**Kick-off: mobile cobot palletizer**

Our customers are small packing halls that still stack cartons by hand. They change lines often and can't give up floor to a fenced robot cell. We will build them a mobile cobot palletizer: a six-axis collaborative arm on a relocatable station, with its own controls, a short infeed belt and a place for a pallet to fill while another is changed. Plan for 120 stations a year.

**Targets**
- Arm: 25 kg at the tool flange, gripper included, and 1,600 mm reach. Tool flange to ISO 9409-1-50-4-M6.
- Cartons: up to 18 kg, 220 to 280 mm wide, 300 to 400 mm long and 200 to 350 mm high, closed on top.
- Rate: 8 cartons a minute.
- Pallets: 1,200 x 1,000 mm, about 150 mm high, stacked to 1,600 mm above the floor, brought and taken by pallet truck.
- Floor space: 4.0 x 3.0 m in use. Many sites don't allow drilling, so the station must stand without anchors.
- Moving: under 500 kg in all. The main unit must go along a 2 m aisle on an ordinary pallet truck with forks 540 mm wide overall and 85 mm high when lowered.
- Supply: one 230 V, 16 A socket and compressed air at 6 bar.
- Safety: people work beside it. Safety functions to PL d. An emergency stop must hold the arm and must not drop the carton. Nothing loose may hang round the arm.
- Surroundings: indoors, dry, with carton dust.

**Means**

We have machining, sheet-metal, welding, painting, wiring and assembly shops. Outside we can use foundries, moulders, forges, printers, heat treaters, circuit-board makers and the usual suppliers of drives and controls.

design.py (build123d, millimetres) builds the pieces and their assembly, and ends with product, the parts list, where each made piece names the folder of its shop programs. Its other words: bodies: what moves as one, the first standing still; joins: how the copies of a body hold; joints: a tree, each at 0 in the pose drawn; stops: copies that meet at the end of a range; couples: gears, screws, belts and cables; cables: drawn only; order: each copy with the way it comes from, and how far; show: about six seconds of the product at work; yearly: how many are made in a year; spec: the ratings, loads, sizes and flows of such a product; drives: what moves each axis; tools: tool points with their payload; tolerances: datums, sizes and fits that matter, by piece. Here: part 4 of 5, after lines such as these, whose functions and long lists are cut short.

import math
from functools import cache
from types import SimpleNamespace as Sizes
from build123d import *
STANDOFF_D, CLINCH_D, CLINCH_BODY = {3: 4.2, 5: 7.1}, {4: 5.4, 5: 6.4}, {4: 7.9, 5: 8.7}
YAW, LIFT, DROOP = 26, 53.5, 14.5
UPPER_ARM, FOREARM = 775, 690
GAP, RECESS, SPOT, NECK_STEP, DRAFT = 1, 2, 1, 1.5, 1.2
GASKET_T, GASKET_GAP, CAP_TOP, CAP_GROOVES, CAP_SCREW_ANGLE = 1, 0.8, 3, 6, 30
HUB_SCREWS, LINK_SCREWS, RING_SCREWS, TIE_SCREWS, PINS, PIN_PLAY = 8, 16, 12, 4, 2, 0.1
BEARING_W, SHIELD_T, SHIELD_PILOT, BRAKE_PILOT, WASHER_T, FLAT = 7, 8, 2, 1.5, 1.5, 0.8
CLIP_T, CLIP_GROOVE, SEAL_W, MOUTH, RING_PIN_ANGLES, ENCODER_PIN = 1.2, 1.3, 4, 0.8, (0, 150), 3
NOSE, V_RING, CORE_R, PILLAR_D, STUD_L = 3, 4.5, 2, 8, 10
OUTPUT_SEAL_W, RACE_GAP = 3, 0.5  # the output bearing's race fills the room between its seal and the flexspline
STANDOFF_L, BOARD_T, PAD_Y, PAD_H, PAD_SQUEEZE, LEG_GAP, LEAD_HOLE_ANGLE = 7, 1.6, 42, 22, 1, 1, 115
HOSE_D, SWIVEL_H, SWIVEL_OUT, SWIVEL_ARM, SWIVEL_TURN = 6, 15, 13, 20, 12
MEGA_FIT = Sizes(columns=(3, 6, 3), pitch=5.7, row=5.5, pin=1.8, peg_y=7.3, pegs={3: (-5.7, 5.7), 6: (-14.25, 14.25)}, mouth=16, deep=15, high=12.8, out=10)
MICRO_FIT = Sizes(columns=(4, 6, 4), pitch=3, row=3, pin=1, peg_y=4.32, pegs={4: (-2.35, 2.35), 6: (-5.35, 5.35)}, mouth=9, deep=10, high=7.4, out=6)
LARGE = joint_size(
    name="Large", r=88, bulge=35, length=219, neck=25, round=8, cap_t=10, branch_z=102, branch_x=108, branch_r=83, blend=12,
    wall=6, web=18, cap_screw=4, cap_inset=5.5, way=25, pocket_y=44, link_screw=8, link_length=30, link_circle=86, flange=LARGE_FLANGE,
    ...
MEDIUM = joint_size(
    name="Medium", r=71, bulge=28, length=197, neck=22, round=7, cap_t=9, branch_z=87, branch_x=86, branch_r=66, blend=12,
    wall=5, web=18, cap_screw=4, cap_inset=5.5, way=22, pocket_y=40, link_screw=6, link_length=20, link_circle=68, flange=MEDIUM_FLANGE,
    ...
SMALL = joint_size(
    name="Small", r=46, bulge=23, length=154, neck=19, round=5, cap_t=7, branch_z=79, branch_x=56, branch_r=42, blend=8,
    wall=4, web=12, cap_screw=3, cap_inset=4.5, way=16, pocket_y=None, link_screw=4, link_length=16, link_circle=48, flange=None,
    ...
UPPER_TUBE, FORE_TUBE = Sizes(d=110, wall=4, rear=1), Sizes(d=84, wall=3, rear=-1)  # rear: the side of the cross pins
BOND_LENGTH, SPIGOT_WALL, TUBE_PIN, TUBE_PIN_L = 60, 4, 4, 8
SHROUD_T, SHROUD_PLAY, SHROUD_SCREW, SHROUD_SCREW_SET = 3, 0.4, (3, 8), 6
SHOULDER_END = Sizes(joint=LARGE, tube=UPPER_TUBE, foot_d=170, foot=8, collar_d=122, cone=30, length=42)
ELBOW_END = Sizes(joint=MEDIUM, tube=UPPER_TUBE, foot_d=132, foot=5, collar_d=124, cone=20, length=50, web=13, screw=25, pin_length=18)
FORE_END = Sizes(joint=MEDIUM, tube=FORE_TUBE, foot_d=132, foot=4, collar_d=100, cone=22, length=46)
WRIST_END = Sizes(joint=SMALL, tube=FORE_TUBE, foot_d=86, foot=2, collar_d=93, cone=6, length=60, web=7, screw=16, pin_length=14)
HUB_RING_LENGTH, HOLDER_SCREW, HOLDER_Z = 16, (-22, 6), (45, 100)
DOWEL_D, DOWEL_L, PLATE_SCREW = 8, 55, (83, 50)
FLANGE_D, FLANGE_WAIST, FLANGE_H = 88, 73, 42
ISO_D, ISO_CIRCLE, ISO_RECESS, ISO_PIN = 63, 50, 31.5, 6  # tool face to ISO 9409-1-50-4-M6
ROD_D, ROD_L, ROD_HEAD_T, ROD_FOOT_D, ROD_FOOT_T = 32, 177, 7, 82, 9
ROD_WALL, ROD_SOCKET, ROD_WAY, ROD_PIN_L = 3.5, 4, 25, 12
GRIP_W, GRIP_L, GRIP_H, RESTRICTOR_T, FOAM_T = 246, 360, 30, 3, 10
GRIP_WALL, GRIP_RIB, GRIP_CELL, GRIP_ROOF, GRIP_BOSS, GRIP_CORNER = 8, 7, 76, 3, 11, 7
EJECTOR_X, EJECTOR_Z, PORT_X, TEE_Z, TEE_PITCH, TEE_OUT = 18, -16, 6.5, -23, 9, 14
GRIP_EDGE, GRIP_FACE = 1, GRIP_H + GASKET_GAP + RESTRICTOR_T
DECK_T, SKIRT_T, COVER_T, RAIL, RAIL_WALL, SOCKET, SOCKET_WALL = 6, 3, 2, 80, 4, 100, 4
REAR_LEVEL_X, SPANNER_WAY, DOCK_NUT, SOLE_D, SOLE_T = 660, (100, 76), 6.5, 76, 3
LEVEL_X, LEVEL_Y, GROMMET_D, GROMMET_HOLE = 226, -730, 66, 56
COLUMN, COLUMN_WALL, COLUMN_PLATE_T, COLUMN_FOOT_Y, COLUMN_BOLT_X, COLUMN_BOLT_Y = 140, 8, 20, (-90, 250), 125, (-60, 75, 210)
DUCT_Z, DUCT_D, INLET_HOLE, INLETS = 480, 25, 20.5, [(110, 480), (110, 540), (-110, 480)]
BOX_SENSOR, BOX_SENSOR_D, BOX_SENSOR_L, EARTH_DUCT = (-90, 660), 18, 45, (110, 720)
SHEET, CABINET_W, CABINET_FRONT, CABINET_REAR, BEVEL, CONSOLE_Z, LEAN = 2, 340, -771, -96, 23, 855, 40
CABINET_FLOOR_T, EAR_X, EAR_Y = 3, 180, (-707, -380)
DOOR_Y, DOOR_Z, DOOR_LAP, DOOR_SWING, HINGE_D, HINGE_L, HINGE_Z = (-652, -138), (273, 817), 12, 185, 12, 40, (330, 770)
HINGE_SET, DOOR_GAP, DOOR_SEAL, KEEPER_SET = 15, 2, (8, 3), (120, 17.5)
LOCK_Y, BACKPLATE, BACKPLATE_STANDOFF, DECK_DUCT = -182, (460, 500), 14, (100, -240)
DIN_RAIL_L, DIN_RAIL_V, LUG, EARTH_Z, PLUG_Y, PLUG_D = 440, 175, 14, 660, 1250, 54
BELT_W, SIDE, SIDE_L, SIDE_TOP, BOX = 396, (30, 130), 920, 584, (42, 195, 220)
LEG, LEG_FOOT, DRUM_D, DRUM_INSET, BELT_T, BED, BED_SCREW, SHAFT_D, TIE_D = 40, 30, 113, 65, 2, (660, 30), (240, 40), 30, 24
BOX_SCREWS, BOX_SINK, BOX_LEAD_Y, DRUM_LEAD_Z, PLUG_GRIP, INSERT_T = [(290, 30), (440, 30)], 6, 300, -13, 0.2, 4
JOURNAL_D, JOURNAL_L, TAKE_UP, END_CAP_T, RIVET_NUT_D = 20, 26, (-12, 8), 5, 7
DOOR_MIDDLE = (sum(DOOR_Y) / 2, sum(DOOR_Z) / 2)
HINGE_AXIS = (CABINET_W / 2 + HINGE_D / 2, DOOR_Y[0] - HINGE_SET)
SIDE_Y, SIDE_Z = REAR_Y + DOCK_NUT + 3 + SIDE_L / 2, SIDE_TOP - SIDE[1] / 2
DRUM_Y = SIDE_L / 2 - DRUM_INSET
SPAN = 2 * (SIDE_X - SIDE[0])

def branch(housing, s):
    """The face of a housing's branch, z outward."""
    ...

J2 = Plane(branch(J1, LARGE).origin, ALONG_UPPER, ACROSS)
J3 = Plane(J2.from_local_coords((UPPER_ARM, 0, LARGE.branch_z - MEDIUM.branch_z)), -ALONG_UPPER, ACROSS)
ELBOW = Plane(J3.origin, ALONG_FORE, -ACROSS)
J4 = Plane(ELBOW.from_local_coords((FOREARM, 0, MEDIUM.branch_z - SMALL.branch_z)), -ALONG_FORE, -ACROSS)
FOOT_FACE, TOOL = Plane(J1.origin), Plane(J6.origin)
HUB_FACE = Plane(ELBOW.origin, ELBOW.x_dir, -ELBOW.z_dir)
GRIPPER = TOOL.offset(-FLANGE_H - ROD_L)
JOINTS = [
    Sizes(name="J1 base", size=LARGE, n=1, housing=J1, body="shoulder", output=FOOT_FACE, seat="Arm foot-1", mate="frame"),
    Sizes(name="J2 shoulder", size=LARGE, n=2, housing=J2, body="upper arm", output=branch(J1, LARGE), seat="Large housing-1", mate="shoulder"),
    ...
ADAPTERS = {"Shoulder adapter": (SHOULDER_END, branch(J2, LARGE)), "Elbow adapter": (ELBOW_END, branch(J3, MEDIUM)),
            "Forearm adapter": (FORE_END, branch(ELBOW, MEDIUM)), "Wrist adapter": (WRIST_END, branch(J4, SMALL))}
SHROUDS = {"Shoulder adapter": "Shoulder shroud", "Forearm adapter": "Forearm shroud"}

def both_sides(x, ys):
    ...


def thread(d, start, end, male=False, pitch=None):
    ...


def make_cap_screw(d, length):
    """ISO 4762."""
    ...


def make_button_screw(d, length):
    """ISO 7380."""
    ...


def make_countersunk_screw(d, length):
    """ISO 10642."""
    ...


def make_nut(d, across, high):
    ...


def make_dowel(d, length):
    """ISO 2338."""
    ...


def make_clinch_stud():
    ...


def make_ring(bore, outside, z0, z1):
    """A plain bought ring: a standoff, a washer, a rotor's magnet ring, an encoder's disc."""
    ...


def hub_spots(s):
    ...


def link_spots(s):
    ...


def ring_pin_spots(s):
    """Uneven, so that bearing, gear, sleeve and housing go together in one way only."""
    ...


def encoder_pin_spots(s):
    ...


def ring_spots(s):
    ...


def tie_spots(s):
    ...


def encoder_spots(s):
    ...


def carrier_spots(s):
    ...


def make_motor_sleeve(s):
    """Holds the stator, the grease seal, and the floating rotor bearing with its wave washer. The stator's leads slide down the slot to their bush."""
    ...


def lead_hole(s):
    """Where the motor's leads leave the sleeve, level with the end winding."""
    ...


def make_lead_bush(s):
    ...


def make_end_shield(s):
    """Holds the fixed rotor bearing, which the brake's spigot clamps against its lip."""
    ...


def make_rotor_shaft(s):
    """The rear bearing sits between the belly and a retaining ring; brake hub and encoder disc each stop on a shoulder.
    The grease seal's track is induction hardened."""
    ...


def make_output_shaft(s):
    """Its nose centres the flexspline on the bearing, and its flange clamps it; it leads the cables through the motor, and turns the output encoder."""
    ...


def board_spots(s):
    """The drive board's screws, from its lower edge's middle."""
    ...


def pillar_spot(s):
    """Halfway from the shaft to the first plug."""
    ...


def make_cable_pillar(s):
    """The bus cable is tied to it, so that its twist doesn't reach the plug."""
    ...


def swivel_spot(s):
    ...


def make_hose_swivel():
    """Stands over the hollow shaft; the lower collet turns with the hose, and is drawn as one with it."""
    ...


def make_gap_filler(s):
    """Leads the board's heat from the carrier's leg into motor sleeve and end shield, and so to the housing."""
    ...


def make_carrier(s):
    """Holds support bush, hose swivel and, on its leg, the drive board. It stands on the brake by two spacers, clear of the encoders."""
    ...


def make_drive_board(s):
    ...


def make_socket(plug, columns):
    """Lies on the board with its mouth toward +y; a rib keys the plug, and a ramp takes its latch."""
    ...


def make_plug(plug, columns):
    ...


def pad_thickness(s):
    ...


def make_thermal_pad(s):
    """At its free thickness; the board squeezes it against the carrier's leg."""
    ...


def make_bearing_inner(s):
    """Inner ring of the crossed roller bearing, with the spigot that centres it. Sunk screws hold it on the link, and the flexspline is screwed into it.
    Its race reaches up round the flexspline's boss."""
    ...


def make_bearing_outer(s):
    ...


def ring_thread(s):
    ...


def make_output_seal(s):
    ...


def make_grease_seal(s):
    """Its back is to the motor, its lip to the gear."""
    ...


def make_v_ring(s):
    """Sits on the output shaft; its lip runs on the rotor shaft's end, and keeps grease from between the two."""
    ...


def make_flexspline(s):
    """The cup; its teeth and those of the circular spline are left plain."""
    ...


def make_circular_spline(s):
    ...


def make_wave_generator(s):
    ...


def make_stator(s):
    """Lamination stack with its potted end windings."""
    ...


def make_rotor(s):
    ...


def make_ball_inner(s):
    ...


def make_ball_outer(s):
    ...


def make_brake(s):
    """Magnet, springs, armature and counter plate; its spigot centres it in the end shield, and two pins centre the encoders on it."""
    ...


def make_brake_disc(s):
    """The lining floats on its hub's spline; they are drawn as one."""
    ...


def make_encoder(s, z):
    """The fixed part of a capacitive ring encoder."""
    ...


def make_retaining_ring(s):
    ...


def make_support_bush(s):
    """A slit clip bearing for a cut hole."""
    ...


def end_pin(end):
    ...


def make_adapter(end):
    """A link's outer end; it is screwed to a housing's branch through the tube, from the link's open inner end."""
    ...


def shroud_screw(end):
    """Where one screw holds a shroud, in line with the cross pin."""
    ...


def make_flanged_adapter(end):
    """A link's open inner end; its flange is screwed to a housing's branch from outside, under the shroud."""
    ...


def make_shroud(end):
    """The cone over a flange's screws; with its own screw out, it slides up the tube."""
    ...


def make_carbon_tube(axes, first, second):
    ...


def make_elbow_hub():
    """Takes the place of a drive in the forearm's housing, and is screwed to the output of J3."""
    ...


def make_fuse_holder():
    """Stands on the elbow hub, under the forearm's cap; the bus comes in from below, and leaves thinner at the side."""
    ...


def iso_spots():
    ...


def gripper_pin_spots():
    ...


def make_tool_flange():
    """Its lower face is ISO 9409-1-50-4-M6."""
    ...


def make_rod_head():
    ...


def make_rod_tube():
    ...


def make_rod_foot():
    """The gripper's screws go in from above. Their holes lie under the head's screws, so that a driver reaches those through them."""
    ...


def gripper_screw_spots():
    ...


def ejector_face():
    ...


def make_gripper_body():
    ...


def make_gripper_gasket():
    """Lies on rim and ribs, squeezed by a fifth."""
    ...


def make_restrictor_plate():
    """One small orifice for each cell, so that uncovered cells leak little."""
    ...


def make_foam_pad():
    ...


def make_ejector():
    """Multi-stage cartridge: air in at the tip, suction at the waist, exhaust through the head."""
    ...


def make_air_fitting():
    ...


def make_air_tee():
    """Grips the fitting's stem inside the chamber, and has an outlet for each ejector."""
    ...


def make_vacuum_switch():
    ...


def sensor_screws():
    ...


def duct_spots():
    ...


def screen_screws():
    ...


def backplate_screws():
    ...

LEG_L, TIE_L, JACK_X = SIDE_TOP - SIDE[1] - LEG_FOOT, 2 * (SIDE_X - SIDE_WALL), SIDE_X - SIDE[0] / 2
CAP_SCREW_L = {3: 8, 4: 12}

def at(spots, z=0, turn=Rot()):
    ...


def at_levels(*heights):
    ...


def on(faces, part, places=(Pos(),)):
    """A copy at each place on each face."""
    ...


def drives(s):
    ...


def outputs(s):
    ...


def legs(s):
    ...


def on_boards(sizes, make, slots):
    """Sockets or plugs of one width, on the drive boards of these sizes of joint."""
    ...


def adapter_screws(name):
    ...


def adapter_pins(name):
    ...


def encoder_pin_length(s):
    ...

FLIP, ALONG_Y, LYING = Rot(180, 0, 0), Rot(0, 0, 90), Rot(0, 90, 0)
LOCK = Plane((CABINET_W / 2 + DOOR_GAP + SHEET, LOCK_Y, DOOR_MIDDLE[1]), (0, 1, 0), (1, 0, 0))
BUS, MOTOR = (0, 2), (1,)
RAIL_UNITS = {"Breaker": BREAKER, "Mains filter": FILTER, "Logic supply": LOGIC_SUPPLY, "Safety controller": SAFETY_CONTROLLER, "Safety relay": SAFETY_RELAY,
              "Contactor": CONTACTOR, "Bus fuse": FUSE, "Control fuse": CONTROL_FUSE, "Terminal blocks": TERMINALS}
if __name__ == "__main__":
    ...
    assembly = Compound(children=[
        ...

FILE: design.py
        *on(drives(SMALL), make_bearing_outer(SMALL)),  # Small output bearing outer ring
        *on(outputs(SMALL), make_bearing_inner(SMALL)),  # Small output bearing inner ring
        *on(drives(SMALL), make_output_seal(SMALL)),  # Small output seal
        *on(outputs(SMALL), make_cap_screw(SMALL.link_screw, SMALL.link_length), at(link_spots(SMALL), SMALL.link_z)),  # Small link screw
        *on(drives(SMALL), make_dowel(SMALL.pin, SMALL.ring_pin), at(ring_pin_spots(SMALL), SMALL.ring_pin_z)),  # Small ring pin
        *on(outputs(SMALL), make_flexspline(SMALL)),  # Small flexspline
        *on(drives(SMALL), make_circular_spline(SMALL)),  # Small circular spline
        *on(drives(SMALL), make_wave_generator(SMALL)),  # Small wave generator
        *on(outputs(SMALL), make_output_shaft(SMALL)),  # Small output shaft
        *on(outputs(SMALL), make_cap_screw(SMALL.hub_screw, SMALL.hub_length), at(hub_spots(SMALL), SMALL.hub_z)),  # Small hub screw
        *on(outputs(SMALL), make_v_ring(SMALL)),  # Small shaft seal
        *on(drives(SMALL), make_cap_screw(SMALL.ring_screw, SMALL.ring_length), at(ring_spots(SMALL), SMALL.floor_z - SPOT)),  # Small ring screw
        *on(drives(SMALL), make_motor_sleeve(SMALL)),  # Small motor sleeve
        *on(drives(SMALL), make_grease_seal(SMALL)),  # Small grease seal
        *on(drives(SMALL), make_lead_bush(SMALL), [lead_hole(SMALL).location]),  # Small lead bush
        *on(drives(SMALL), make_stator(SMALL)),  # Small stator
        *on(drives(SMALL), make_rotor(SMALL)),  # Small rotor
        *on(drives(SMALL), make_rotor_shaft(SMALL)),  # Small rotor shaft
        *on(drives(SMALL), make_ball_inner(SMALL), at_levels(SMALL.front_z, SMALL.rear_z)),  # Small rotor bearing inner ring
        *on(drives(SMALL), make_ball_outer(SMALL), at_levels(SMALL.front_z, SMALL.rear_z)),  # Small rotor bearing outer ring
        *on(drives(SMALL), make_ring(SMALL.bearing_d - 6, SMALL.bearing_d - 0.4, 0, WASHER_T), at_levels(SMALL.ledge_z)),  # Small wave washer
        *on(drives(SMALL), make_end_shield(SMALL)),  # Small end shield
        *on(drives(SMALL), make_retaining_ring(SMALL), at_levels(SMALL.clip_z)),  # Small retaining ring
        *on(drives(SMALL), make_brake(SMALL)),  # Small brake
        *on(drives(SMALL), make_brake_disc(SMALL)),  # Small brake disc
        *on(drives(SMALL), make_dowel(ENCODER_PIN, encoder_pin_length(SMALL)), at(encoder_pin_spots(SMALL), SMALL.encoder_z - 5)),  # Small encoder pin
        *on(drives(SMALL), make_encoder(SMALL, SMALL.encoder_z)),  # Small motor encoder
        *on(drives(SMALL), make_ring(SMALL.disc_d, SMALL.seat + 12, SMALL.encoder_z + 0.5, SMALL.reader_z - 1)),  # Small motor encoder disc
        *on(drives(SMALL), make_carrier(SMALL)),  # Small carrier
        *on(drives(SMALL), make_support_bush(SMALL)),  # Small support bush
        *on(drives(SMALL), make_encoder(SMALL, SMALL.reader_z)),  # Small output encoder
        *on(outputs(SMALL), make_ring(SMALL.tube_d, SMALL.seat + 12, SMALL.reader_z + 0.5, SMALL.stack_z - 1)),  # Small output encoder disc
        *on(drives(SMALL), make_cap_screw(SMALL.tie_screw, SMALL.tie_length), at(tie_spots(SMALL), SMALL.tie_z)),  # Small tie screw
        *on(drives(SMALL), make_cap_screw(3, SMALL.stack_length), at(encoder_spots(SMALL), SMALL.stack_z)),  # Small encoder screw
        *on(drives(SMALL), make_ring(3.2, 6, SMALL.encoder_z, SMALL.carrier_z), at(carrier_spots(SMALL))),  # Small carrier spacer
        *on(drives(SMALL), make_cap_screw(3, SMALL.carrier_length), at(carrier_spots(SMALL), SMALL.top_z)),  # Small carrier screw
        *on(drives(SMALL), make_cable_pillar(SMALL), at([pillar_spot(SMALL)], SMALL.top_z)),  # Small cable pillar
        *on(legs(SMALL), make_thermal_pad(SMALL)),  # Small thermal pad
        *on(drives(SMALL), make_gap_filler(SMALL)),  # Small gap filler
        *on(legs(SMALL), make_drive_board(SMALL), at_levels(STANDOFF_L)),  # Wrist drive board
        *[place for j in JOINTS for place in on(legs(j.size)[j.n - 1:j.n], make_ring(3, STANDOFF_D[3], 0, STANDOFF_L), at(board_spots(j.size)))],  # Board standoff
        *[place for j in JOINTS for place in on(legs(j.size)[j.n - 1:j.n], make_cap_screw(3, 6), at(board_spots(j.size), STANDOFF_L + BOARD_T))],  # Board screw
        *[j.housing.location * Pos(*pillar_spot(j.size), j.size.carrier_z) * make_clinch_stud() for j in JOINTS],  # Pillar stud
        *[j.housing.location * Pos(*swivel_spot(j.size), j.size.carrier_z) * make_clinch_stud() for j in JOINTS],  # Swivel stud
        *[j.housing.location * Pos(*swivel_spot(j.size), j.size.top_z) * make_hose_swivel() for j in JOINTS],  # Hose swivel
        *[j.housing.location * Pos(*swivel_spot(j.size), j.size.top_z + 3) * make_nut(3, 5.5, 2.4) for j in JOINTS],  # Swivel nut
        *on_boards([LARGE, MEDIUM], make_socket, BUS),  # Arm bus socket
        *on_boards([LARGE, MEDIUM], make_plug, BUS),  # Arm bus plug
        *on_boards([LARGE, MEDIUM], make_socket, MOTOR),  # Arm motor socket
        *on_boards([LARGE, MEDIUM], make_plug, MOTOR),  # Arm motor plug
        *on_boards([SMALL], make_socket, BUS),  # Wrist bus socket
        *on_boards([SMALL], make_plug, BUS),  # Wrist bus plug
        *on_boards([SMALL], make_socket, MOTOR),  # Wrist motor socket
        *on_boards([SMALL], make_plug, MOTOR),  # Wrist motor plug
        HUB_FACE.location * make_elbow_hub(),  # Elbow hub-1
        *on([ELBOW], make_cap_screw(MEDIUM.ring_screw, HUB_RING_LENGTH), at(ring_spots(MEDIUM), MEDIUM.floor_z - SPOT)),  # Elbow hub screw
        ELBOW.location * make_fuse_holder(),  # Wrist fuse-1
        ELBOW.location * Pos(*HOLDER_SCREW, MEDIUM.web + 3) * make_cap_screw(4, 10),  # Wrist fuse screw-1
        branch(J2, LARGE).location * make_flanged_adapter(SHOULDER_END),  # Shoulder adapter-1
        branch(J3, MEDIUM).location * make_adapter(ELBOW_END),  # Elbow adapter-1
        branch(ELBOW, MEDIUM).location * make_flanged_adapter(FORE_END),  # Forearm adapter-1
        branch(J4, SMALL).location * make_adapter(WRIST_END),  # Wrist adapter-1
        branch(J2, LARGE).location * make_shroud(SHOULDER_END),  # Shoulder shroud-1
        branch(ELBOW, MEDIUM).location * make_shroud(FORE_END),  # Forearm shroud-1
        *[face.location * shroud_screw(end).location * make_button_screw(*SHROUD_SCREW) for end, face in map(ADAPTERS.get, SHROUDS)],  # Shroud screw
        *adapter_screws("Shoulder adapter"),  # Shoulder adapter screw
        *adapter_screws("Elbow adapter"),  # Elbow adapter screw
        *adapter_screws("Forearm adapter"),  # Forearm adapter screw
        *adapter_screws("Wrist adapter"),  # Wrist adapter screw
        *adapter_pins("Shoulder adapter"),  # Shoulder adapter pin
        *adapter_pins("Elbow adapter"),  # Elbow adapter pin
        *adapter_pins("Forearm adapter"),  # Forearm adapter pin
        *adapter_pins("Wrist adapter"),  # Wrist adapter pin
        branch(J2, LARGE).location * make_carbon_tube(UPPER_ARM, SHOULDER_END, ELBOW_END),  # Upper arm tube-1
        branch(ELBOW, MEDIUM).location * make_carbon_tube(FOREARM, FORE_END, WRIST_END),  # Forearm tube-1
        *[face.location * end_pin(end).offset(-TUBE_PIN_L - 0.2).location * make_dowel(TUBE_PIN, TUBE_PIN_L) for end, face in ADAPTERS.values()],  # Tube pin
        TOOL.location * make_tool_flange(),  # Tool flange-1
        TOOL.offset(-FLANGE_H).location * make_rod_head(),  # Rod head-1
        TOOL.offset(-FLANGE_H).location * Pos(ISO_CIRCLE / 2, 0, -ROD_PIN_L / 2) * make_dowel(ISO_PIN, ROD_PIN_L),  # Rod dowel-1
        *on([TOOL], make_button_screw(6, 16), at(iso_spots(), -FLANGE_H - ROD_HEAD_T, FLIP)),  # Rod screw
        GRIPPER.location * make_rod_tube(),  # Rod tube-1
        GRIPPER.location * make_rod_foot(),  # Rod foot-1

        GRIPPER.location * make_gripper_body(),  # Gripper body-1
        *on([GRIPPER], make_dowel(ISO_PIN, ROD_PIN_L), at(gripper_pin_spots(), -ROD_PIN_L / 2 - 1)),  # Gripper dowel
        *on([GRIPPER], make_countersunk_screw(6, 20), at(iso_spots(), ROD_FOOT_T)),  # Gripper screw with thread seal
        *on([Plane(GRIPPER.location * ejector_face().location)], make_ejector(), at(both_sides(EJECTOR_X, [0]))),  # Ejector
        GRIPPER.location * Pos(PORT_X, 0) * make_air_fitting(),  # Air fitting-1
        GRIPPER.location * Pos(PORT_X, 0) * make_air_tee(),  # Air tee-1
        GRIPPER.location * Pos(-PORT_X, 0) * make_vacuum_switch(),  # Vacuum switch-1
        GRIPPER.offset(-GRIP_H - (GASKET_T + GASKET_GAP) / 2).location * make_gripper_gasket(),  # Gripper gasket-1
        GRIPPER.offset(-GRIP_FACE).location * make_restrictor_plate(),  # Restrictor plate-1
        *on([GRIPPER], make_countersunk_screw(3, 10), at(gripper_screw_spots(), -GRIP_FACE, FLIP)),  # Restrictor screw
        GRIPPER.offset(-GRIP_FACE - FOAM_T).location * make_foam_pad(),  # Foam pad-1
    ])


# ---------------------------------------------------------------- the product
WHITE, SILVER, GREY, DARK, BLACK = "#ececec paint", "#a9abad paint", "#8e9092 paint", "#5a5c5e paint", "#141414 paint"
STEEL, THIN_STEEL, ALUMINIUM, STAINLESS = "mild steel S235", "steel DC01", "aluminium 6061-T6", "stainless steel 304"
# For each size of joint: gear size and ratio, motor, brake, bearings, what the joint gives, and the masses of its bought parts.
# "rated" is the motor's lasting torque x ratio x 0.73, "peak" the gear's limit for starts and stops, to which the drive limits the current; no brake gives more.
# Over a palletizing cycle the gears of shoulder and elbow average about 530 and 245 N m, under their limits of 819 and 281.
# Gear sets and bearings are ordered with flanges to suit one another.
RATINGS = {
    "Large": Sizes(gear=45, ratio=160, motor="2300 W, 7 N m lasting, 20 N m peak", brake=7, ball=6809, static=46, rated=815, peak=1147, speed=120,
                   grams=dict(outer=2700, inner=1350, cup=330, spline=1250, wave=640, stator=1750, rotor=620, ball=40, brake=1150, disc=90, encoder=70)),
    "Medium": Sizes(gear=32, ratio=160, motor="1100 W, 3.3 N m lasting, 9 N m peak", brake=3, ball=6807, static=22, rated=385, peak=484, speed=120,
                    grams=dict(outer=1200, inner=560, cup=135, spline=690, wave=240, stator=1000, rotor=350, ball=28, brake=640, disc=55, encoder=45)),
    "Small": Sizes(gear=25, ratio=100, motor="420 W, 1.05 N m lasting, 3 N m peak", brake=1.5, ball=6805, static=11, rated=78, peak=160, speed=234,
                   grams=dict(outer=410, inner=205, cup=80, spline=155, wave=100, stator=280, rotor=65, ball=22, brake=190, disc=25, encoder=16)),
}


def made(material, finish, *names):
    return {name: {"folder": name.lower().replace(" ", "_"), "material": material, "finish": finish} for name in names}


def bought(what, finish, material, grams, threads=(), **more):
    return {"bought": what, "finish": finish, "material": material, "grams": grams, **({"threads": list(threads)} if threads else {}), **more}


def standard(what, *names):
    return {name: {"bought": what} for name in names}


def tapped_in(spots, d, z0, z1):
    return [thread(d, (x, y, z0), (x, y, z1)) for x, y in spots]


def copies(name, count, first=1):
    return [f"{name}-{k}" for k in range(first, first + count)]


def joint_pieces(s):
    r, n = RATINGS[s.name], s.name
    g = Sizes(**r.grams)
    gear, motor = f"strain wave gear set size {r.gear}, ratio {r.ratio}", f"frameless servo motor {s.stator_d} x {s.stator_l}, 48 V, {r.motor}"
    roller = f"crossed roller bearing {s.pilot} x {s.ring_d} x {s.outer_z}, static rating {r.static} kN"
    ball = f"ball bearing {r.ball}-2RS, {s.seat} x {s.bearing_d} x {BEARING_W}"
    brake = f"spring-applied brake 48 V 8 W, {r.brake} N m"
    fast, slow = f"incremental ring encoder {s.disc_d} mm bore, 5 V", f"absolute multi-turn ring encoder {s.tube_d} mm bore, 20 bit, 5 V"
    return {
        **made("aluminium A356", SILVER, f"{n} housing"), **made("PA12", SILVER, f"{n} cap"), **made("rubber EPDM", "#77797b rubber", f"{n} gasket"),
        **made(ALUMINIUM, "aluminium", f"{n} motor sleeve", f"{n} end shield"), **made("aluminium 5052-H32", "aluminium", f"{n} carrier"),
        **made("alloy steel 42CrMo4", "steel", f"{n} rotor shaft", f"{n} output shaft"),
        **standard(f"ISO4762 M{s.cap_screw}x{CAP_SCREW_L[s.cap_screw]}", f"{n} cap screw"), **standard(f"ISO4762 M{s.hub_screw}x{s.hub_length}", f"{n} hub screw"),
        **standard(f"ISO4762 M{s.ring_screw}x{s.ring_length}", f"{n} ring screw"), **standard(f"ISO4762 M{s.tie_screw}x{s.tie_length}", f"{n} tie screw"),
        **standard(f"ISO4762 M3x{s.stack_length}", f"{n} encoder screw"), **standard(f"ISO4762 M3x{s.carrier_length}", f"{n} carrier screw"),
        **standard(f"ISO4762 M{s.link_screw}x{s.link_length}", f"{n} link screw"), **standard(f"ISO2338 {s.pin}x{s.pin_length}", f"{n} hub pin"),
        **standard(f"ISO2338 {s.pin}x{s.ring_pin}", f"{n} ring pin"), **standard(f"ISO2338 {ENCODER_PIN}x{encoder_pin_length(s)}", f"{n} encoder pin"),
        f"{n} output bearing outer ring": bought(roller, "steel", "bearing steel 100Cr6", g.outer, tapped_in(ring_spots(s), s.ring_screw, s.outer_z, s.outer_z - ring_thread(s))),
        f"{n} output bearing inner ring": bought(roller, "steel", "bearing steel 100Cr6", g.inner, tapped_in(hub_spots(s), s.hub_screw, s.inner_z, -RECESS)),
        f"{n} output seal": bought(f"rotary shaft seal {s.spigot} x {s.output_seal_d} x {OUTPUT_SEAL_W}", "black rubber", "rubber NBR", s.spigot // 10),
        f"{n} grease seal": bought(f"rotary shaft seal {s.seat} x {s.seal_d} x {SEAL_W}", "black rubber", "rubber FKM", s.seat // 10),
        f"{n} shaft seal": bought(f"V-ring for a {s.stem_d} mm shaft, {V_RING} fitted", "black rubber", "rubber FKM", 1),
        f"{n} flexspline": bought(gear, "steel", "alloy steel 42CrMo4", g.cup),
        f"{n} circular spline": bought(gear, "blackened steel", "ductile iron", g.spline),
        f"{n} wave generator": bought(gear, "steel", "bearing steel 100Cr6", g.wave),
        f"{n} stator": bought(motor, "copper", "electrical steel M270-35A", g.stator),
        f"{n} rotor": bought(motor, "blackened steel", "steel", g.rotor),
        f"{n} rotor bearing inner ring": bought(ball, "steel", "bearing steel 100Cr6", round(0.35 * g.ball)),
        f"{n} rotor bearing outer ring": bought(ball, "steel", "bearing steel 100Cr6", round(0.65 * g.ball)),
        f"{n} wave washer": bought(f"wave spring washer for a {s.bearing_d} mm bearing, 3.2 mm free, 130 N at {WASHER_T}", "blackened steel", "spring steel", 2),
        f"{n} retaining ring": bought(f"flat snap ring for a {s.seat} mm shaft, groove {s.seat - 1} x {CLIP_GROOVE}", "blackened steel", "spring steel", s.seat // 15, flexible=True),
        f"{n} brake": bought(brake, "blackened steel", "steel", g.brake, tapped_in(encoder_spots(s) + carrier_spots(s), 3, s.encoder_z, s.encoder_z - s.stack_depth)),
        f"{n} brake disc": bought(brake, "#6b5a44 plastic", "steel", g.disc),
        f"{n} motor encoder": bought(fast, "green plastic", "FR4", g.encoder),
        f"{n} motor encoder disc": bought(fast, "brass", "FR4", g.encoder // 4),
        f"{n} output encoder": bought(slow, "green plastic", "FR4", g.encoder),
        f"{n} output encoder disc": bought(slow, "brass", "FR4", g.encoder // 4),
        f"{n} support bush": bought(f"clip bearing {s.tube_d} x {s.tube_d + 3} for {s.carrier_t} mm sheet", "white plastic", "acetal (POM)", 1),
        f"{n} cable bush": bought(f"snap-in cable bush {s.way - 2} x {s.way} for a {s.web - RECESS} mm wall", "white plastic", "acetal (POM)", 1),
        f"{n} lead bush": bought(f"plain bush {s.cable} x {s.cable + 2}, short", "white plastic", "PA6", 1),
        f"{n} cable pillar": bought(f"cable tie pillar M3, {s.pillar} high", "white plastic", "PA6", 1, [thread(3, (0, 0, 0), (0, 0, STUD_L))]),
        f"{n} thermal pad": bought(f"self-adhesive thermal pad {pad_thickness(s)} mm, 5 W/mK, 35 Shore 00", "#7f9fc4 rubber", "silicone", 12),
        f"{n} gap filler": bought("two-part thermal gap filler, 3.5 W/mK", "#7f9fc4 rubber", "silicone", s.sleeve_d ** 2 // 750),
        f"{n} carrier spacer": bought(f"plain spacer 3.2 x 6 x {s.carrier_z - s.encoder_z:.0f}", "nickel", "brass C360", 2),
    }


def adapter_pieces(name):
    end = ADAPTERS[name][0]
    s = end.joint
    d, length, pin = (s.flange.screw, s.flange.length, s.flange.pin_length) if name in SHROUDS else (s.link_screw, end.screw, end.pin_length)
    return {**standard(f"ISO4762 M{d}x{length}", f"{name} screw"), **standard(f"ISO2338 {s.pin}x{pin}", f"{name} pin")}


def panel_device(what, finish, grams, material="PC"):
    return bought(what, finish, material, grams, [thread(22, (0, 0, 0), (0, 0, -12), True, 1)])


def grommet(hole, wall, grams=3):
    return bought(f"grommet for a {hole} mm hole in a {wall} mm wall", "black rubber", "rubber EPDM", grams)


def end_threads(length):
    return [thread(10, (k * length / 2, 0, 0), (k * (length / 2 - 23), 0, 0)) for k in (1, -1)]


DRUM_MOTOR, IDLER = f"drum motor {DRUM_D} x 400, 24 V 60 W, 0.3 m/s, 9 N m, with encoder", f"conveyor idler roller {DRUM_D} x 400 on ball bearings"
pieces = {
    **made(STEEL, WHITE, "Deck", "Frame rail", "Cross member", "Socket tube", "Corner post", "Foot block", "Pedestal pad", "Right skirt", "Left skirt", "Rear skirt",
           "Pallet beam", "Beam post", "Floor plate", "Pallet guide", "Cabinet floor", "Sensor plate"),
    **made(STEEL, GREY, "Column", "Column foot", "Column head", "Gusset", "Right conveyor side", "Left conveyor side", "End cap", "End stop", "Nip guard", "Right conveyor leg", "Left conveyor leg"),
    **made(STEEL, DARK, "Bracket plate", "Bracket bar", "Bracket rib"), **made(STEEL, "zinc steel", "Leg tie"),
    **made(THIN_STEEL, WHITE, "Front cover", "Pedestal casing", "Cabinet shell", "Cabinet back", "Console", "Door"), **made(THIN_STEEL, GREY, "Top cover"),
    **made("galvanised steel DX51D", "zinc steel", "Backplate", "Slider bed", "Right guide", "Left guide"),
    **made(ALUMINIUM, BLACK, "Arm plate", "Arm foot", "Tool flange", "Gripper body"),
    **made(ALUMINIUM, SILVER, *ADAPTERS), **made("PA12", SILVER, *SHROUDS.values()), **made(ALUMINIUM, "aluminium", "Elbow hub"),
    **made("aluminium 5052-H32", BLACK, "Restrictor plate"), **made("foam", "black foam", "Foam pad"), **made("rubber EPDM", "black rubber", "Gripper gasket"),
    **made(STAINLESS, "polished stainless steel", "Rod head", "Rod tube", "Rod foot"), **made("FR4", "green plastic", "Arm drive board", "Wrist drive board"),
    **joint_pieces(LARGE), **joint_pieces(MEDIUM), **joint_pieces(SMALL),
    **standard("ISO7380 M4x8", "Top cover screw", "Roof screw", "Unit screw", "Rail screw"), **standard("ISO7380 M4x10", "Screen screw"), **standard("ISO7380 M5x8", "Lock screw"),
    **standard("ISO7380 M{}x{}".format(*SHROUD_SCREW), "Shroud screw"),
    **standard("CLINCH M4", "Casing nut", "Roof nut", "Backplate nut"), **standard("CLINCH M5", "Skirt nut", "Keeper nut"), **standard("ISO4035 M10", "Leg lock nut"),
    **standard("ISO10642 M5x12", "Sensor screw", "Sensor plate screw"), **standard("ISO4762 M5x45", "Belt control screw"), **standard("ISO7380 M5x10", "Casing screw", "Backplate screw"),
    **standard("ISO7380 M5x12", "Keeper screw", "End stop screw"), **standard("ISO4762 M6x16", "Guide screw"), **standard("ISO4762 M4x10", "Wrist fuse screw"), **standard("ISO4032 M3", "Swivel nut"),
    **standard("ISO4762 M5x10", "Bed screw"), **standard("STANDOFF M5x10", "Bed standoff"), **standard("ISO7380 M6x10", "Cabinet screw", "Bracket screw"),
    **standard("ISO7380 M6x12", "Front cover screw"), **standard("ISO7380 M6x16", "Rod screw"), **standard("ISO4762 M8x80", "Jack screw with locking patch"),
    **standard("ISO4762 M3x6", "Board screw"), **standard(f"ISO4762 M6x{HUB_RING_LENGTH}", "Elbow hub screw"), **standard("ISO10642 M6x20", "Gripper screw with thread seal"),
    **standard("ISO4762 M8x10", "Docking screw"), **standard("ISO4762 M10x40", "Arm plate screw", "Foot screw"), **standard("ISO4762 M10x20", "Drum screw with thread lock"),
    **standard("ISO7380 M10x20", "Leg tie screw"), **standard("ISO4762 M12x45", "Column bolt"), **standard("ISO4762 M12x20", "Beam bolt"),
    **{name: piece for adapter in ADAPTERS for name, piece in adapter_pieces(adapter).items()},
    **standard(f"ISO2338 {TUBE_PIN}x{TUBE_PIN_L}", "Tube pin"), **standard(f"STUD M3x{STUD_L}", "Pillar stud", "Swivel stud"),
    **standard("ISO10642 M3x10", "Restrictor screw"), **standard("ISO4035 M20", "Lock nut"), **standard(f"ISO2338 {DOWEL_D}x{DOWEL_L}", "Foot dowel"),
    **standard(f"ISO2338 {ISO_PIN}x{ROD_PIN_L}", "Rod dowel", "Gripper dowel"), **standard(f"STANDOFF M3x{STANDOFF_L}", "Board standoff"), **standard(f"STANDOFF M5x{BACKPLATE_STANDOFF}", "Backplate standoff"),
    "Weld nut": bought("hexagon weld nut DIN 929 M12", "steel", STEEL, 14, [thread(12, (0, 0, 0), (0, 0, 10))]),
    "Docking nut": bought("hexagon weld nut DIN 929 M8", "steel", STEEL, 5, [thread(8, (0, 0, 0), (0, 0, DOCK_NUT))]),
    "Rivet nut": bought("blind rivet nut M5, knurled, with a thin head", "zinc steel", "steel", 2, [thread(5, (0, 0, 0), (0, 0, -12))]),
    "Box sensor": bought("laser distance sensor M18, class 1, 24 V 1 W, range 2 m", "nickel", "brass C360", 60, [thread(BOX_SENSOR_D, (0, 0, 0), (0, 0, -20), True, 1)]),
    "Box sensor nut": bought("lock nut M18 x 1", "nickel", "brass C360", 6, [thread(BOX_SENSOR_D, (0, 0, 0), (0, 0, 4), pitch=1)]),
    "Door seal": bought(f"self-adhesive EPDM foam strip {DOOR_SEAL[0]} x {DOOR_SEAL[1]}", "black foam", "foam", 7),
    "Outlet cap": bought("blanking cap M16 x 1.5", "black plastic", "PA6", 9, [thread(16, (0, 0, 0), (0, 0, -12), True, 1.5)]),
    "Levelling foot": bought("levelling foot 76 x M20 x 160, 20 kN", "zinc steel", "steel", 720, [thread(20, (0, 0, 160), (0, 0, 34), True)]),
    "Foot sole": bought(f"self-adhesive anti-slip pad {SOLE_D} x {SOLE_T}, 80 Shore A", "black rubber", "rubber NBR", 17),
    "Deck grommet": grommet(GROMMET_HOLE, DECK_T, 12), "Duct grommet": grommet(DUCT_D, SHEET), "Frame grommet": grommet(DUCT_D, RAIL_WALL),
    "Floor grommet": grommet(DUCT_D, CABINET_FLOOR_T), "Column grommet": grommet(DUCT_D, COLUMN_WALL),
    "Pallet sensor": bought("photoelectric pallet sensor 24 V 1 W, range 600 mm", "#c8c8c8 plastic", "ABS", 190, tapped_in(sensor_screws(), 5, 0, -11)),
    "Cable gland": bought("cable gland M20 x 1.5", "black plastic", "PA6", 12, [thread(20, (0, 0, 0), (0, 0, -10), True, 1.5)]),
    "Air inlet": bought("bulkhead push-in fitting M20 x 1.5 for 10 mm hose", "nickel", "brass C360", 45, [thread(20, (0, 0, 0), (0, 0, -10), True, 1.5)]),
    "Inlet nut": bought("lock nut M20 x 1.5", "nickel", "brass C360", 9, [thread(20, (0, 0, 0), (0, 0, 5), pitch=1.5)]),
    "Panel nut": bought("ring nut M22 x 1", "zinc steel", "zinc", 7, [thread(22, (0, 0, 0), (0, 0, 5), pitch=1)]),
    "Earth stud": bought("weld stud M6 x 16 for the earth wire", "copper", STEEL, 5, [thread(6, (0, 0, 2), (0, 0, 16), True)]), **standard("ISO4032 M6", "Earth nut", "Guide nut"),
    "Mains plug": bought("industrial plug IEC 60309, 230 V 16 A with earth", "#2458b8 plastic", "PA6 V0", 120),
    **{f"{where} {use} {half}": bought(f"latching {half}, {series}, 2 x {plug.columns[k]} contacts of {amps} A", "black plastic", "PA6 V0", grams)
       for where, series, plug, amps, grams in (("Arm", "Mega-Fit", MEGA_FIT, 23, 8), ("Wrist", "Micro-Fit", MICRO_FIT, 8.5, 2))
       for k, use in enumerate(("bus", "motor")) for half in ("socket", "plug")},
    "Hinge pin": bought(f"weld-on hinge {HINGE_L} mm", WHITE, STEEL, 13), "Hinge barrel": bought(f"weld-on hinge {HINGE_L} mm", WHITE, STEEL, 10),
    "Lock body": panel_device("quarter-turn cabinet lock with detent", "chrome", 30, "zinc"),
    "Lock spindle": bought("quarter-turn cabinet lock with detent", "chrome", "zinc", 14, [thread(5, (0, 0, -15), (0, 0, -4))]),
    "Lock cam": bought("cranked cam 40 mm for an 8 mm square drive", "zinc steel", "steel", 19),
    "Touchscreen": bought("touchscreen panel 10.1 inch, 24 V 12 W", "#060606 plastic", "ABS", 1300, tapped_in(screen_screws(), 4, -36, -27)),
    "Screen clamp": bought("panel clamp for the touchscreen", "zinc steel", "steel", 55),
    "Emergency stop button": panel_device("emergency stop button 22 mm, two break contacts, 24 V 6 A", "#e01414 plastic", 45),
    "Start button": panel_device("lit push button 22 mm, green, 24 V 2 A", "#14d028 plastic", 25),
    "Reset button": panel_device("lit push button 22 mm, blue, 24 V 2 A", "#1e46e6 plastic", 25),
    "Pause button": panel_device("lit push button 22 mm, white, 24 V 2 A", "white plastic", 25),
    "Key switch": panel_device("key switch 22 mm, 24 V 2 A", "chrome", 60, "zinc"),
    "Status lamp": panel_device("three-colour LED dome lamp 46 mm, 24 V 2 W", "#c4c6c8 plastic", 50),
    "Main switch handle": panel_device("rotary handle with 60 mm plate for a main switch", "#dedede plastic", 60),
    "Main switch": bought("main switch 2 poles 230 V 25 A", "black plastic", "PA6-GF30 V0", 140, [thread(22, (0, 0, -SHEET), (0, 0, -SHEET - 13), pitch=1)]),
    "Filter fan": bought("filter fan 148 mm, 24 V 6 W, snap-in", "#d6d6d6 plastic", "ABS V0", 480),
    "Outlet filter": bought("outlet filter 148 mm, snap-in", "#d6d6d6 plastic", "ABS V0", 150),
    "Drive supply": bought("power supply 230 V to 48 V 62 A, 3000 W, current limited", "aluminium", "aluminium", 4000),
    "Robot controller": bought("robot controller 24 V 40 W, CAN FD, 32 inputs and 32 outputs", "#30343a paint", "aluminium", 2600),
    "Air unit": bought("air filter-regulator 6 bar with bistable 3/2 solenoid valve 24 V 3 W, 400 L/min, and a pressure switch at its inlet, set to 5 bar", "aluminium", "aluminium", 800),
    "Braking resistor": bought("braking resistor 1.5 ohm 200 W with 54 V chopper and thermal cut-out", "brass", "aluminium", 320),
    "DIN rail": bought(f"top-hat rail 35 x 7.5, {DIN_RAIL_L} long", "zinc steel", "steel", 150),
    "Breaker": bought("circuit breaker 2 poles 230 V 16 A, clips on the rail", "white plastic", "PA6 V0", 240),
    "Mains filter": bought("mains filter 230 V 16 A, clips on the rail", "aluminium", "aluminium", 480),
    "Logic supply": bought("power supply 230 V to 24 V 10 A, clips on the rail", "aluminium", "aluminium", 680),
    "Safety controller": bought("safety controller 24 V 5 W, PL d, CANopen Safety, CAN FD tolerant, with inputs for a scanner or guard, clips on the rail", "yellow plastic", "PA6 V0", 280),
    "Safety relay": bought("two-channel safety relay 24 V, PL d, four contacts, clips on the rail", "yellow plastic", "PA6 V0", 190),
    "Contactor": bought("DC contactor 48 V 100 A, coil 24 V, clips on the rail", "#3a3d40 plastic", "PA6 V0", 520),
    "Bus fuse": bought("fuse 14 x 51, 63 A, 250 V DC, in a holder that clips on the rail", "white plastic", "PA6 V0", 90),
    "Control fuse": bought("fuse 5 x 20, 2 A, 125 V DC, in a terminal that clips on the rail", "grey plastic", "PA6 V0", 25),
    "Wrist fuse": bought("fast blade fuse 30 A, 58 V DC, in a holder with a fixing foot", "black plastic", "PA6 V0", 25),
    "Hose swivel": bought(f"rotary push-in elbow for {HOSE_D} mm hose, on ball bearings, 10 bar, with a fixing foot", "nickel", "brass C360", 14),
    "Terminal blocks": bought("terminal blocks 76 A with earth terminal, clip on the rail", "grey plastic", "PA6 V0", 310),
    "Side plug": bought(f"tube plug {SIDE[0]} x {SIDE[1]}", "#6c6e70 plastic", "LDPE", 14),
    "Leg insert": bought(f"threaded tube insert {LEG} x {LEG}, M10", "black plastic", "PA6-GF30", 22, [thread(10, (0, 0, INSERT_T), (0, 0, -11))]),
    "Leg foot": bought(f"levelling foot {LEG} x M10 x 50", "zinc steel", "steel", 70, [thread(10, (0, 0, 60), (0, 0, 14), True)]),
    "Drum motor shaft": bought(DRUM_MOTOR, "steel", "steel", 4200, end_threads(SPAN)), "Drum motor shell": bought(DRUM_MOTOR, "steel", "steel", 3600),
    "Idler shaft": bought(IDLER, "steel", "steel", 1500, [thread(8, (x, JOURNAL_D / 2, 0), (x, -JOURNAL_D / 2, 0)) for x in (JACK_X, -JACK_X)]), "Idler roller": bought(IDLER, "steel", "steel", 3100),
    "Belt": bought(f"endless PVC conveyor belt {BELT_W} wide", "#2f6b2a rubber", "rubber", 1900),
    "Belt control": bought("conveyor speed control 24 V 5 A", "#9a9c9e paint", "steel", 1100),
    "Upper arm tube": bought(f"carbon fibre tube {UPPER_TUBE.d} x {UPPER_TUBE.wall}, cut to length, with two reamed holes", "#151515 paint", "carbon fibre composite CFRP", 1030),
    "Forearm tube": bought(f"carbon fibre tube {FORE_TUBE.d} x {FORE_TUBE.wall}, cut to length, with two reamed holes", "#151515 paint", "carbon fibre composite CFRP", 530),
    "Ejector": bought("vacuum ejector cartridge M16 x 1.5, uses 75 L/min at 4.5 bar, draws 195 L/min, -60 kPa", "blue plastic", "PA6", 25, [thread(16, (0, 0, 0), (0, 0, -GRIP_WALL), True, 1.5)]),
    "Air fitting": bought("push-in fitting M8 for 6 mm hose, with a 6 mm stem", "nickel", "brass C360", 14, [thread(8, (0, 0, 0), (0, 0, -GRIP_BOSS), True)]),
    "Vacuum switch": bought("vacuum switch M5 with CAN FD output, 10 to 60 V, set to -35 kPa", "black plastic", "PBT-GF30", 8, [thread(5, (0, 0, 0), (0, 0, -8), True)]),
    "Air tee": bought("push-in branch elbow, 6 mm to two 4 mm hoses", "black plastic", "PBT-GF30", 6),
}


def part(j, name):
    """The copy of a joint's piece."""
    return f"{j.size.name} {name}-{j.n}"


def parts(j, name, each):
    return copies(f"{j.size.name} {name}", each, each * (j.n - 1) + 1)


def board_of(j):
    return f"Wrist drive board-{j.n}" if j.size is SMALL else f"Arm drive board-{JOINTS.index(j) + 1}"


def board_part(j, name):
    return f"{name}-{JOINTS.index(j) + 1}"


def board_parts(j, name):
    return copies(name, 4, 4 * JOINTS.index(j) + 1)


def connectors(j, half):
    where, n = board_of(j).split()[0], int(board_of(j)[-1])
    return copies(f"{where} bus {half}", 2, 2 * n - 1) + [f"{where} motor {half}-{n}"]


def shell_of(s, n):
    return [f"{s.name} {name}-{n}" for name in ("housing", "cable bush", "gasket", "cap")] + copies(f"{s.name} cap screw", 4, 4 * n - 3)


def tube_pin(adapter):
    return f"Tube pin-{list(ADAPTERS).index(adapter) + 1}"


def fastening(adapter):
    return [*copies(f"{adapter} screw", LINK_SCREWS), *copies(f"{adapter} pin", PINS), tube_pin(adapter)]


GRIPPER_SCREWS = copies("Gripper screw with thread seal", 4)
bodies = {
    "frame": [], "shoulder": [],
    "upper arm": ["Shoulder adapter-1", "Shoulder shroud-1", "Shroud screw-1", "Upper arm tube-1", "Elbow adapter-1", *fastening("Shoulder adapter"), *fastening("Elbow adapter")],
    "forearm": [*shell_of(MEDIUM, 2), "Elbow hub-1", *copies("Elbow hub screw", RING_SCREWS), "Forearm adapter-1", "Forearm tube-1", "Wrist adapter-1",
                "Forearm shroud-1", "Shroud screw-2", "Wrist fuse-1", "Wrist fuse screw-1", *fastening("Forearm adapter"), *fastening("Wrist adapter")],
    "wrist 1": [], "wrist 2": [],
    "tool": ["Tool flange-1", "Rod head-1", "Rod dowel-1", *copies("Rod screw", 4), "Rod tube-1", "Rod foot-1", "Gripper body-1", *GRIPPER_SCREWS, *copies("Ejector", 2),
             *copies("Gripper dowel", PINS), "Air fitting-1", "Air tee-1", "Vacuum switch-1", "Gripper gasket-1", "Restrictor plate-1", *copies("Restrictor screw", len(gripper_screw_spots())), "Foam pad-1"],
    "door": ["Door-1", "Door seal-1", *copies("Hinge barrel", 2), "Lock body-1", "Panel nut-8", "Earth stud-2", "Earth nut-2", "Keeper nut-1", "Keeper screw-1"],
    "lock": ["Lock spindle-1", "Lock cam-1", "Lock screw-1"],
    "drum": ["Drum motor shell-1"], "idler": ["Idler roller-1"],
}


def joined(how, one, *others):
    return [[one, other, how] for other in others]


SIDES = ["Right conveyor side-1", "Left conveyor side-1"]
TOP_NUTS = copies("Rivet nut", 2, 3)
RIGHT_NUTS, LEFT_NUTS = copies("Rivet nut", 2) + TOP_NUTS[0::2], TOP_NUTS[1::2]
LEGS = [f"{side} conveyor leg-{k}" for k in (1, 2) for side in ("Right", "Left")]
# Steel is MIG welded, the cabinet and the rod TIG welded; studs and weld nuts are resistance welded, and their threads masked.
# The rod's bevels are welded to the root and capped with a fillet that stops short of the screws; at the head its toe is ground smooth before the rod is polished.
# Tubes (over a glass scrim), stators and magnet rings are bonded with epoxy. A link is bonded on the bench, where a cross pin at each end clocks it while it cures.
# Wave generator and brake hub are driven by flats; they and the encoder discs stop on shoulders, in a retaining compound that a puller breaks.
# The rear rotor bearing is clamped both ways, and takes the wave generator's thrust of up to 520 N; the front one floats on its wave washer.
# The arm's screws are of class 12.9, with thread lock. Friction alone carries 2,200 N m at a large joint's hub screws, and 1,500 N m at its link screws.
# Circular spline and motor sleeve lie on liquid gasket; the faces that carry the output's torque are dry.
joins = [
    *joined("weld", "Frame rail-1", "Socket tube-1", *copies("Cross member", 3), "Corner post-1", "Foot block-1"),
    *joined("weld", "Frame rail-2", "Socket tube-1", *copies("Cross member", 3), "Corner post-2", "Foot block-2"), *joined("weld", "Socket tube-1", *copies("Foot block", 2, 3)),
    *joined("weld", "Deck-1", *copies("Frame rail", 2), "Socket tube-1", "Pedestal pad-1", "Right skirt-1", "Left skirt-1", "Rear skirt-1"),
    *joined("weld", "Right skirt-1", *copies("Pallet guide", 4)[0::2]), *joined("weld", "Left skirt-1", *copies("Pallet guide", 4)[1::2]),
    *joined("weld", "Pedestal pad-1", "Cross member-2", "Cross member-3"), *joined("weld", "Rear skirt-1", *copies("Weld nut", 2), *copies("Docking nut", 2)),
    *joined("press", "Right skirt-1", *copies("Skirt nut", 4)), *joined("press", "Left skirt-1", *copies("Skirt nut", 4, 5)), *joined("press", "Pedestal casing-1", *copies("Casing nut", 6)),
    *joined("press", "Console-1", *copies("Roof nut", 2)), *joined("press", "Backplate-1", *copies("Backplate nut", len(backplate_screws()))),
    *joined("snap", "Deck-1", *copies("Deck grommet", 2)), *joined("snap", "Cabinet back-1", *copies("Duct grommet", len(duct_spots()))),
    *joined("snap", "Cross member-2", *copies("Frame grommet", 2)), *joined("snap", "Cross member-3", *copies("Frame grommet", 2, 3)),
    ["Cabinet floor-1", "Floor grommet-1", "snap"], ["Column-1", "Column grommet-1", "snap"], ["Door-1", "Door seal-1", "glue"], ["Door-1", "Keeper nut-1", "press"],
    *[[*pair, "glue"] for pair in zip(copies("Levelling foot", 4), copies("Foot sole", 4))],
    *[join for k in (1, 2) for join in joined("weld", f"Beam post-{k}", f"Pallet beam-{k}", f"Floor plate-{k}")],
    *joined("weld", "Bracket plate-1", *copies("Bracket bar", 2), *copies("Bracket rib", 2)),
    *joined("weld", "Column-1", "Column foot-1", "Column head-1", *copies("Gusset", 3)), *joined("weld", "Column foot-1", *copies("Gusset", 3)),
    *joined("weld", "Cabinet shell-1", "Cabinet floor-1", "Cabinet back-1", "Console-1", *copies("Hinge pin", 2)), *joined("weld", "Door-1", *copies("Hinge barrel", 2), "Earth stud-2"),
    ["Cabinet back-1", "Earth stud-1", "weld"], ["Column-1", "Earth stud-3", "weld"], ["Pedestal casing-1", "Earth stud-4", "weld"],
    *joined("press", "Cabinet shell-1", *copies("Backplate standoff", 4)), *joined("snap", "Cabinet shell-1", "Filter fan-1", "Outlet filter-1"),
    *joined("snap", "DIN rail-1", *[f"{name}-1" for name in RAIL_UNITS]),
    *[join for k, side in enumerate(SIDES, 1) for join in joined("weld", side, *LEGS[k - 1::2], f"End cap-{k}") + joined("press", side, f"Side plug-{k}")],
    *joined("press", SIDES[0], *RIGHT_NUTS), *joined("press", SIDES[1], *LEFT_NUTS),  # they are pulled up to a bead behind the wall
    *[[*pair, "press"] for pair in zip(LEGS, copies("Leg insert", 4))], *joined("press", "Slider bed-1", *copies("Bed standoff", 4)),
    ["End stop-1", "Nip guard-1", "weld"],  # in short stitches along the guard's rear edge
    ["Medium housing-2", "Medium cable bush-2", "snap"],
    *[join for name, housing in zip(ADAPTERS, ("Large housing-2", "Medium housing-1", "Medium housing-2", "Small housing-1")) for join in joined("press", housing, *copies(f"{name} pin", PINS))],
    *joined("press", "Arm plate-1", *copies("Foot dowel", 2)), ["Rod head-1", "Rod dowel-1", "press"], *joined("press", "Gripper body-1", *copies("Gripper dowel", PINS)),
    *[[f"{name}-1", tube_pin(name), "press"] for name in ADAPTERS], ["Air fitting-1", "Air tee-1", "press"],
    *joined("glue", "Upper arm tube-1", "Shoulder adapter-1", "Elbow adapter-1"), *joined("glue", "Forearm tube-1", "Forearm adapter-1", "Wrist adapter-1"),
    *joined("weld", "Rod tube-1", "Rod head-1", "Rod foot-1"), ["Foam pad-1", "Restrictor plate-1", "glue"],
]
joints = [
    {"name": "lock", "type": "hinge", "on": "door", "moves": "lock", "at": LOCK.origin, "axis": LOCK.z_dir, "holds_by": ["Lock body-1", "Lock spindle-1"]},  # stops inside it leave 90 degrees
    {"name": "door", "type": "hinge", "on": "frame", "moves": "door", "at": [*HINGE_AXIS, HINGE_Z[0]], "axis": [0, 0, -1], "range": [0, DOOR_SWING], "after": {"lock": 90}, "holds_by": "hand", "lifts_off": True},
    {"name": "infeed", "type": "hinge", "on": "frame", "moves": "drum", "at": [0, SIDE_Y - DRUM_Y, SIDE_Z], "axis": [1, 0, 0]},
    {"name": "idler", "type": "hinge", "on": "frame", "moves": "idler", "at": [0, SIDE_Y + DRUM_Y, SIDE_Z], "axis": [1, 0, 0]},
]
# The open door lifts off its pins once its earth wire is undone
couples = [{"follows": "idler", "drive": "infeed", "between": ["Idler roller-1", "Drum motor shell-1"], "belt": "Belt-1"}]
# The jack screws slide the idler through TAKE_UP to stretch and track the belt; it stands as set
powered = [{"joint": "infeed", "by": ["Drum motor shaft-1", "Drum motor shell-1"], "rated": 9, "peak": 18, "speed": 300}]
FOLD = LIFT + DROOP  # how far the elbow is bent from straight
RANGES = {"J3 elbow": [FOLD - 165, FOLD + 165]}  # the others turn 360 each way; the controller keeps the arm off itself and the station
for k, j in enumerate(JOINTS):
    r, rotor = RATINGS[j.size.name], f"J{k + 1} rotor"
    housing_moves = k < 2
    bodies[j.body] += [*shell_of(j.size, j.n), *parts(j, "ring screw", RING_SCREWS), *parts(j, "tie screw", TIE_SCREWS), *parts(j, "rotor bearing outer ring", 2), board_of(j),
                       *parts(j, "encoder screw", 2), *parts(j, "carrier screw", 2), *parts(j, "carrier spacer", 2), *parts(j, "ring pin", PINS), *parts(j, "encoder pin", PINS),
                       *[board_part(j, name) for name in ("Pillar stud", "Swivel stud", "Hose swivel", "Swivel nut")], part(j, "cable pillar"),
                       *board_parts(j, "Board standoff"), *board_parts(j, "Board screw"), *connectors(j, "socket"), *connectors(j, "plug"),
                       *[part(j, name) for name in ("output bearing outer ring", "output seal", "circular spline", "motor sleeve", "lead bush", "grease seal", "stator", "wave washer", "end shield",
                                                    "brake", "motor encoder", "carrier", "support bush", "output encoder", "thermal pad", "gap filler")]]
    bodies[j.mate] += [*parts(j, "hub screw", HUB_SCREWS), *parts(j, "link screw", LINK_SCREWS), *parts(j, "hub pin", PINS),
                       *[part(j, name) for name in ("output bearing inner ring", "flexspline", "output shaft", "shaft seal", "output encoder disc")]]
    bodies[rotor] = [*parts(j, "rotor bearing inner ring", 2), *[part(j, name) for name in ("rotor shaft", "rotor", "retaining ring", "wave generator", "brake disc", "motor encoder disc")]]
    joins += [
        *joined("press", part(j, "rotor shaft"), *parts(j, "rotor bearing inner ring", 2)), [part(j, "housing"), part(j, "cable bush"), "snap"],
        *joined("glue", part(j, "rotor shaft"), *[part(j, name) for name in ("rotor", "wave generator", "brake disc", "motor encoder disc")]),
        *joined("glue", part(j, "output shaft"), part(j, "output encoder disc")), *joined("press", j.seat, *parts(j, "hub pin", PINS)),
        [part(j, "output shaft"), part(j, "shaft seal"), "press"], [part(j, "rotor shaft"), part(j, "retaining ring"), "snap"], *joined("press", part(j, "brake"), *parts(j, "encoder pin", PINS)),
        *joined("press", part(j, "motor sleeve"), part(j, "grease seal")), *joined("glue", part(j, "motor sleeve"), part(j, "stator"), part(j, "lead bush")),
        *joined("press", part(j, "output bearing outer ring"), part(j, "output seal"), *parts(j, "ring pin", PINS)), [part(j, "carrier"), part(j, "support bush"), "snap"],
        *joined("press", part(j, "carrier"), board_part(j, "Pillar stud"), board_part(j, "Swivel stud"), *board_parts(j, "Board standoff")),
        *joined("glue", part(j, "carrier"), part(j, "thermal pad"), part(j, "gap filler")),
        *joined("solder", board_of(j), *connectors(j, "socket")), *[[*pair, "snap"] for pair in zip(connectors(j, "socket"), connectors(j, "plug"))]]
    axis = {"type": "hinge", "at": j.housing.origin, "axis": j.housing.z_dir}
    joints.insert(k, {"name": j.name, **axis, "on": j.mate if housing_moves else j.body, "moves": j.body if housing_moves else j.mate, "range": RANGES.get(j.name, [-360, 360])})
    joints.append({"name": rotor, **axis, "on": j.body, "moves": rotor})
    couples.append({"follows": rotor, "drive": j.name, "ratio": r.ratio if housing_moves else -r.ratio, "between": [part(j, "wave generator"), part(j, "flexspline")], "unit": True})
    powered.insert(k, {"joint": j.name, "by": [part(j, "stator"), part(j, "rotor")], "rated": r.rated, "peak": r.peak, "speed": r.speed, "brake": True})


# ---------------------------------------------------------------- order of assembly
X, Y = Vector(1, 0, 0), Vector(0, 1, 0)


def put(names, way=None, travel=60):
    step = {"put": [names] if isinstance(names, str) else list(names)}
    return {**step, "from": way, "travel": travel} if way is not None else step


def steer(names, *moves):
    return {**put(names), "path": list(moves)}


def by_door(names, panel, travel):
    """Through the cabinet's door opening to the back of a panel."""
    behind = panel.origin - panel.z_dir * travel
    return steer(names, -panel.z_dir * travel, Vector(0, *DOOR_MIDDLE) - behind, X * 400)


def group(name, *steps):
    return {"group": name, "steps": list(steps)}


def joint_groups(j):
    """What is built on the bench for one joint: output bearing, rotor, motor, brake, housing and board."""
    z, tag = j.housing.z_dir, j.name[:2]
    inner, outer = parts(j, "rotor bearing inner ring", 2), parts(j, "rotor bearing outer ring", 2)
    return [
        group(f"{tag} bearing", put([part(j, "output bearing inner ring"), part(j, "output bearing outer ring")]), put(part(j, "output seal"), -z, 15), put(parts(j, "ring pin", PINS), z, 20)),
        group(f"{tag} rotor", put(part(j, "rotor shaft")), put(part(j, "rotor"), z, 110), put([inner[0], outer[0]], -z, 45)),
        group(f"{tag} motor", put(part(j, "motor sleeve")), put(part(j, "wave washer"), z, 70), put(part(j, "stator"), z, 70),
              put(part(j, "lead bush"), j.housing.x_dir.rotate(Axis(j.housing.origin, z), LEAD_HOLE_ANGLE), 15), put(f"@{tag} rotor", z, 100), put(part(j, "end shield"), z, 45),
              put([inner[1], outer[1]], z, 45), put(part(j, "retaining ring"), z, 35), put(part(j, "grease seal"), -z, 40), put(part(j, "wave generator"), -z, 30)),
        group(f"{tag} brake", put([part(j, "brake"), part(j, "brake disc")]), put(parts(j, "encoder pin", PINS), z, 10)),
        group(f"{tag} housing", put(part(j, "housing")), put(part(j, "cable bush"), j.housing.x_dir, 25)),
        group(f"{tag} drive", put(board_of(j)), put(connectors(j, "socket"), -j.housing.x_dir, 10)),
        group(f"{tag} board", put(part(j, "carrier")), put(board_parts(j, "Board standoff"), j.housing.x_dir, 10), put(part(j, "support bush"), z, 10),
              put([board_part(j, "Pillar stud"), board_part(j, "Swivel stud")], -z, 15), put(part(j, "cable pillar"), z, 15),
              put(board_part(j, "Hose swivel"), z, 15), put(board_part(j, "Swivel nut"), z, 15),
              put(part(j, "thermal pad"), -j.housing.x_dir, 10), put(f"@{tag} drive", -j.housing.x_dir, 20), put(board_parts(j, "Board screw"), -j.housing.x_dir, 15))]


def cap_steps(s, n, z):
    _, _, gasket, cap, *screws = shell_of(s, n)
    return [put(gasket, z, 10), put(cap, z, 20), put(screws, z, 20)]
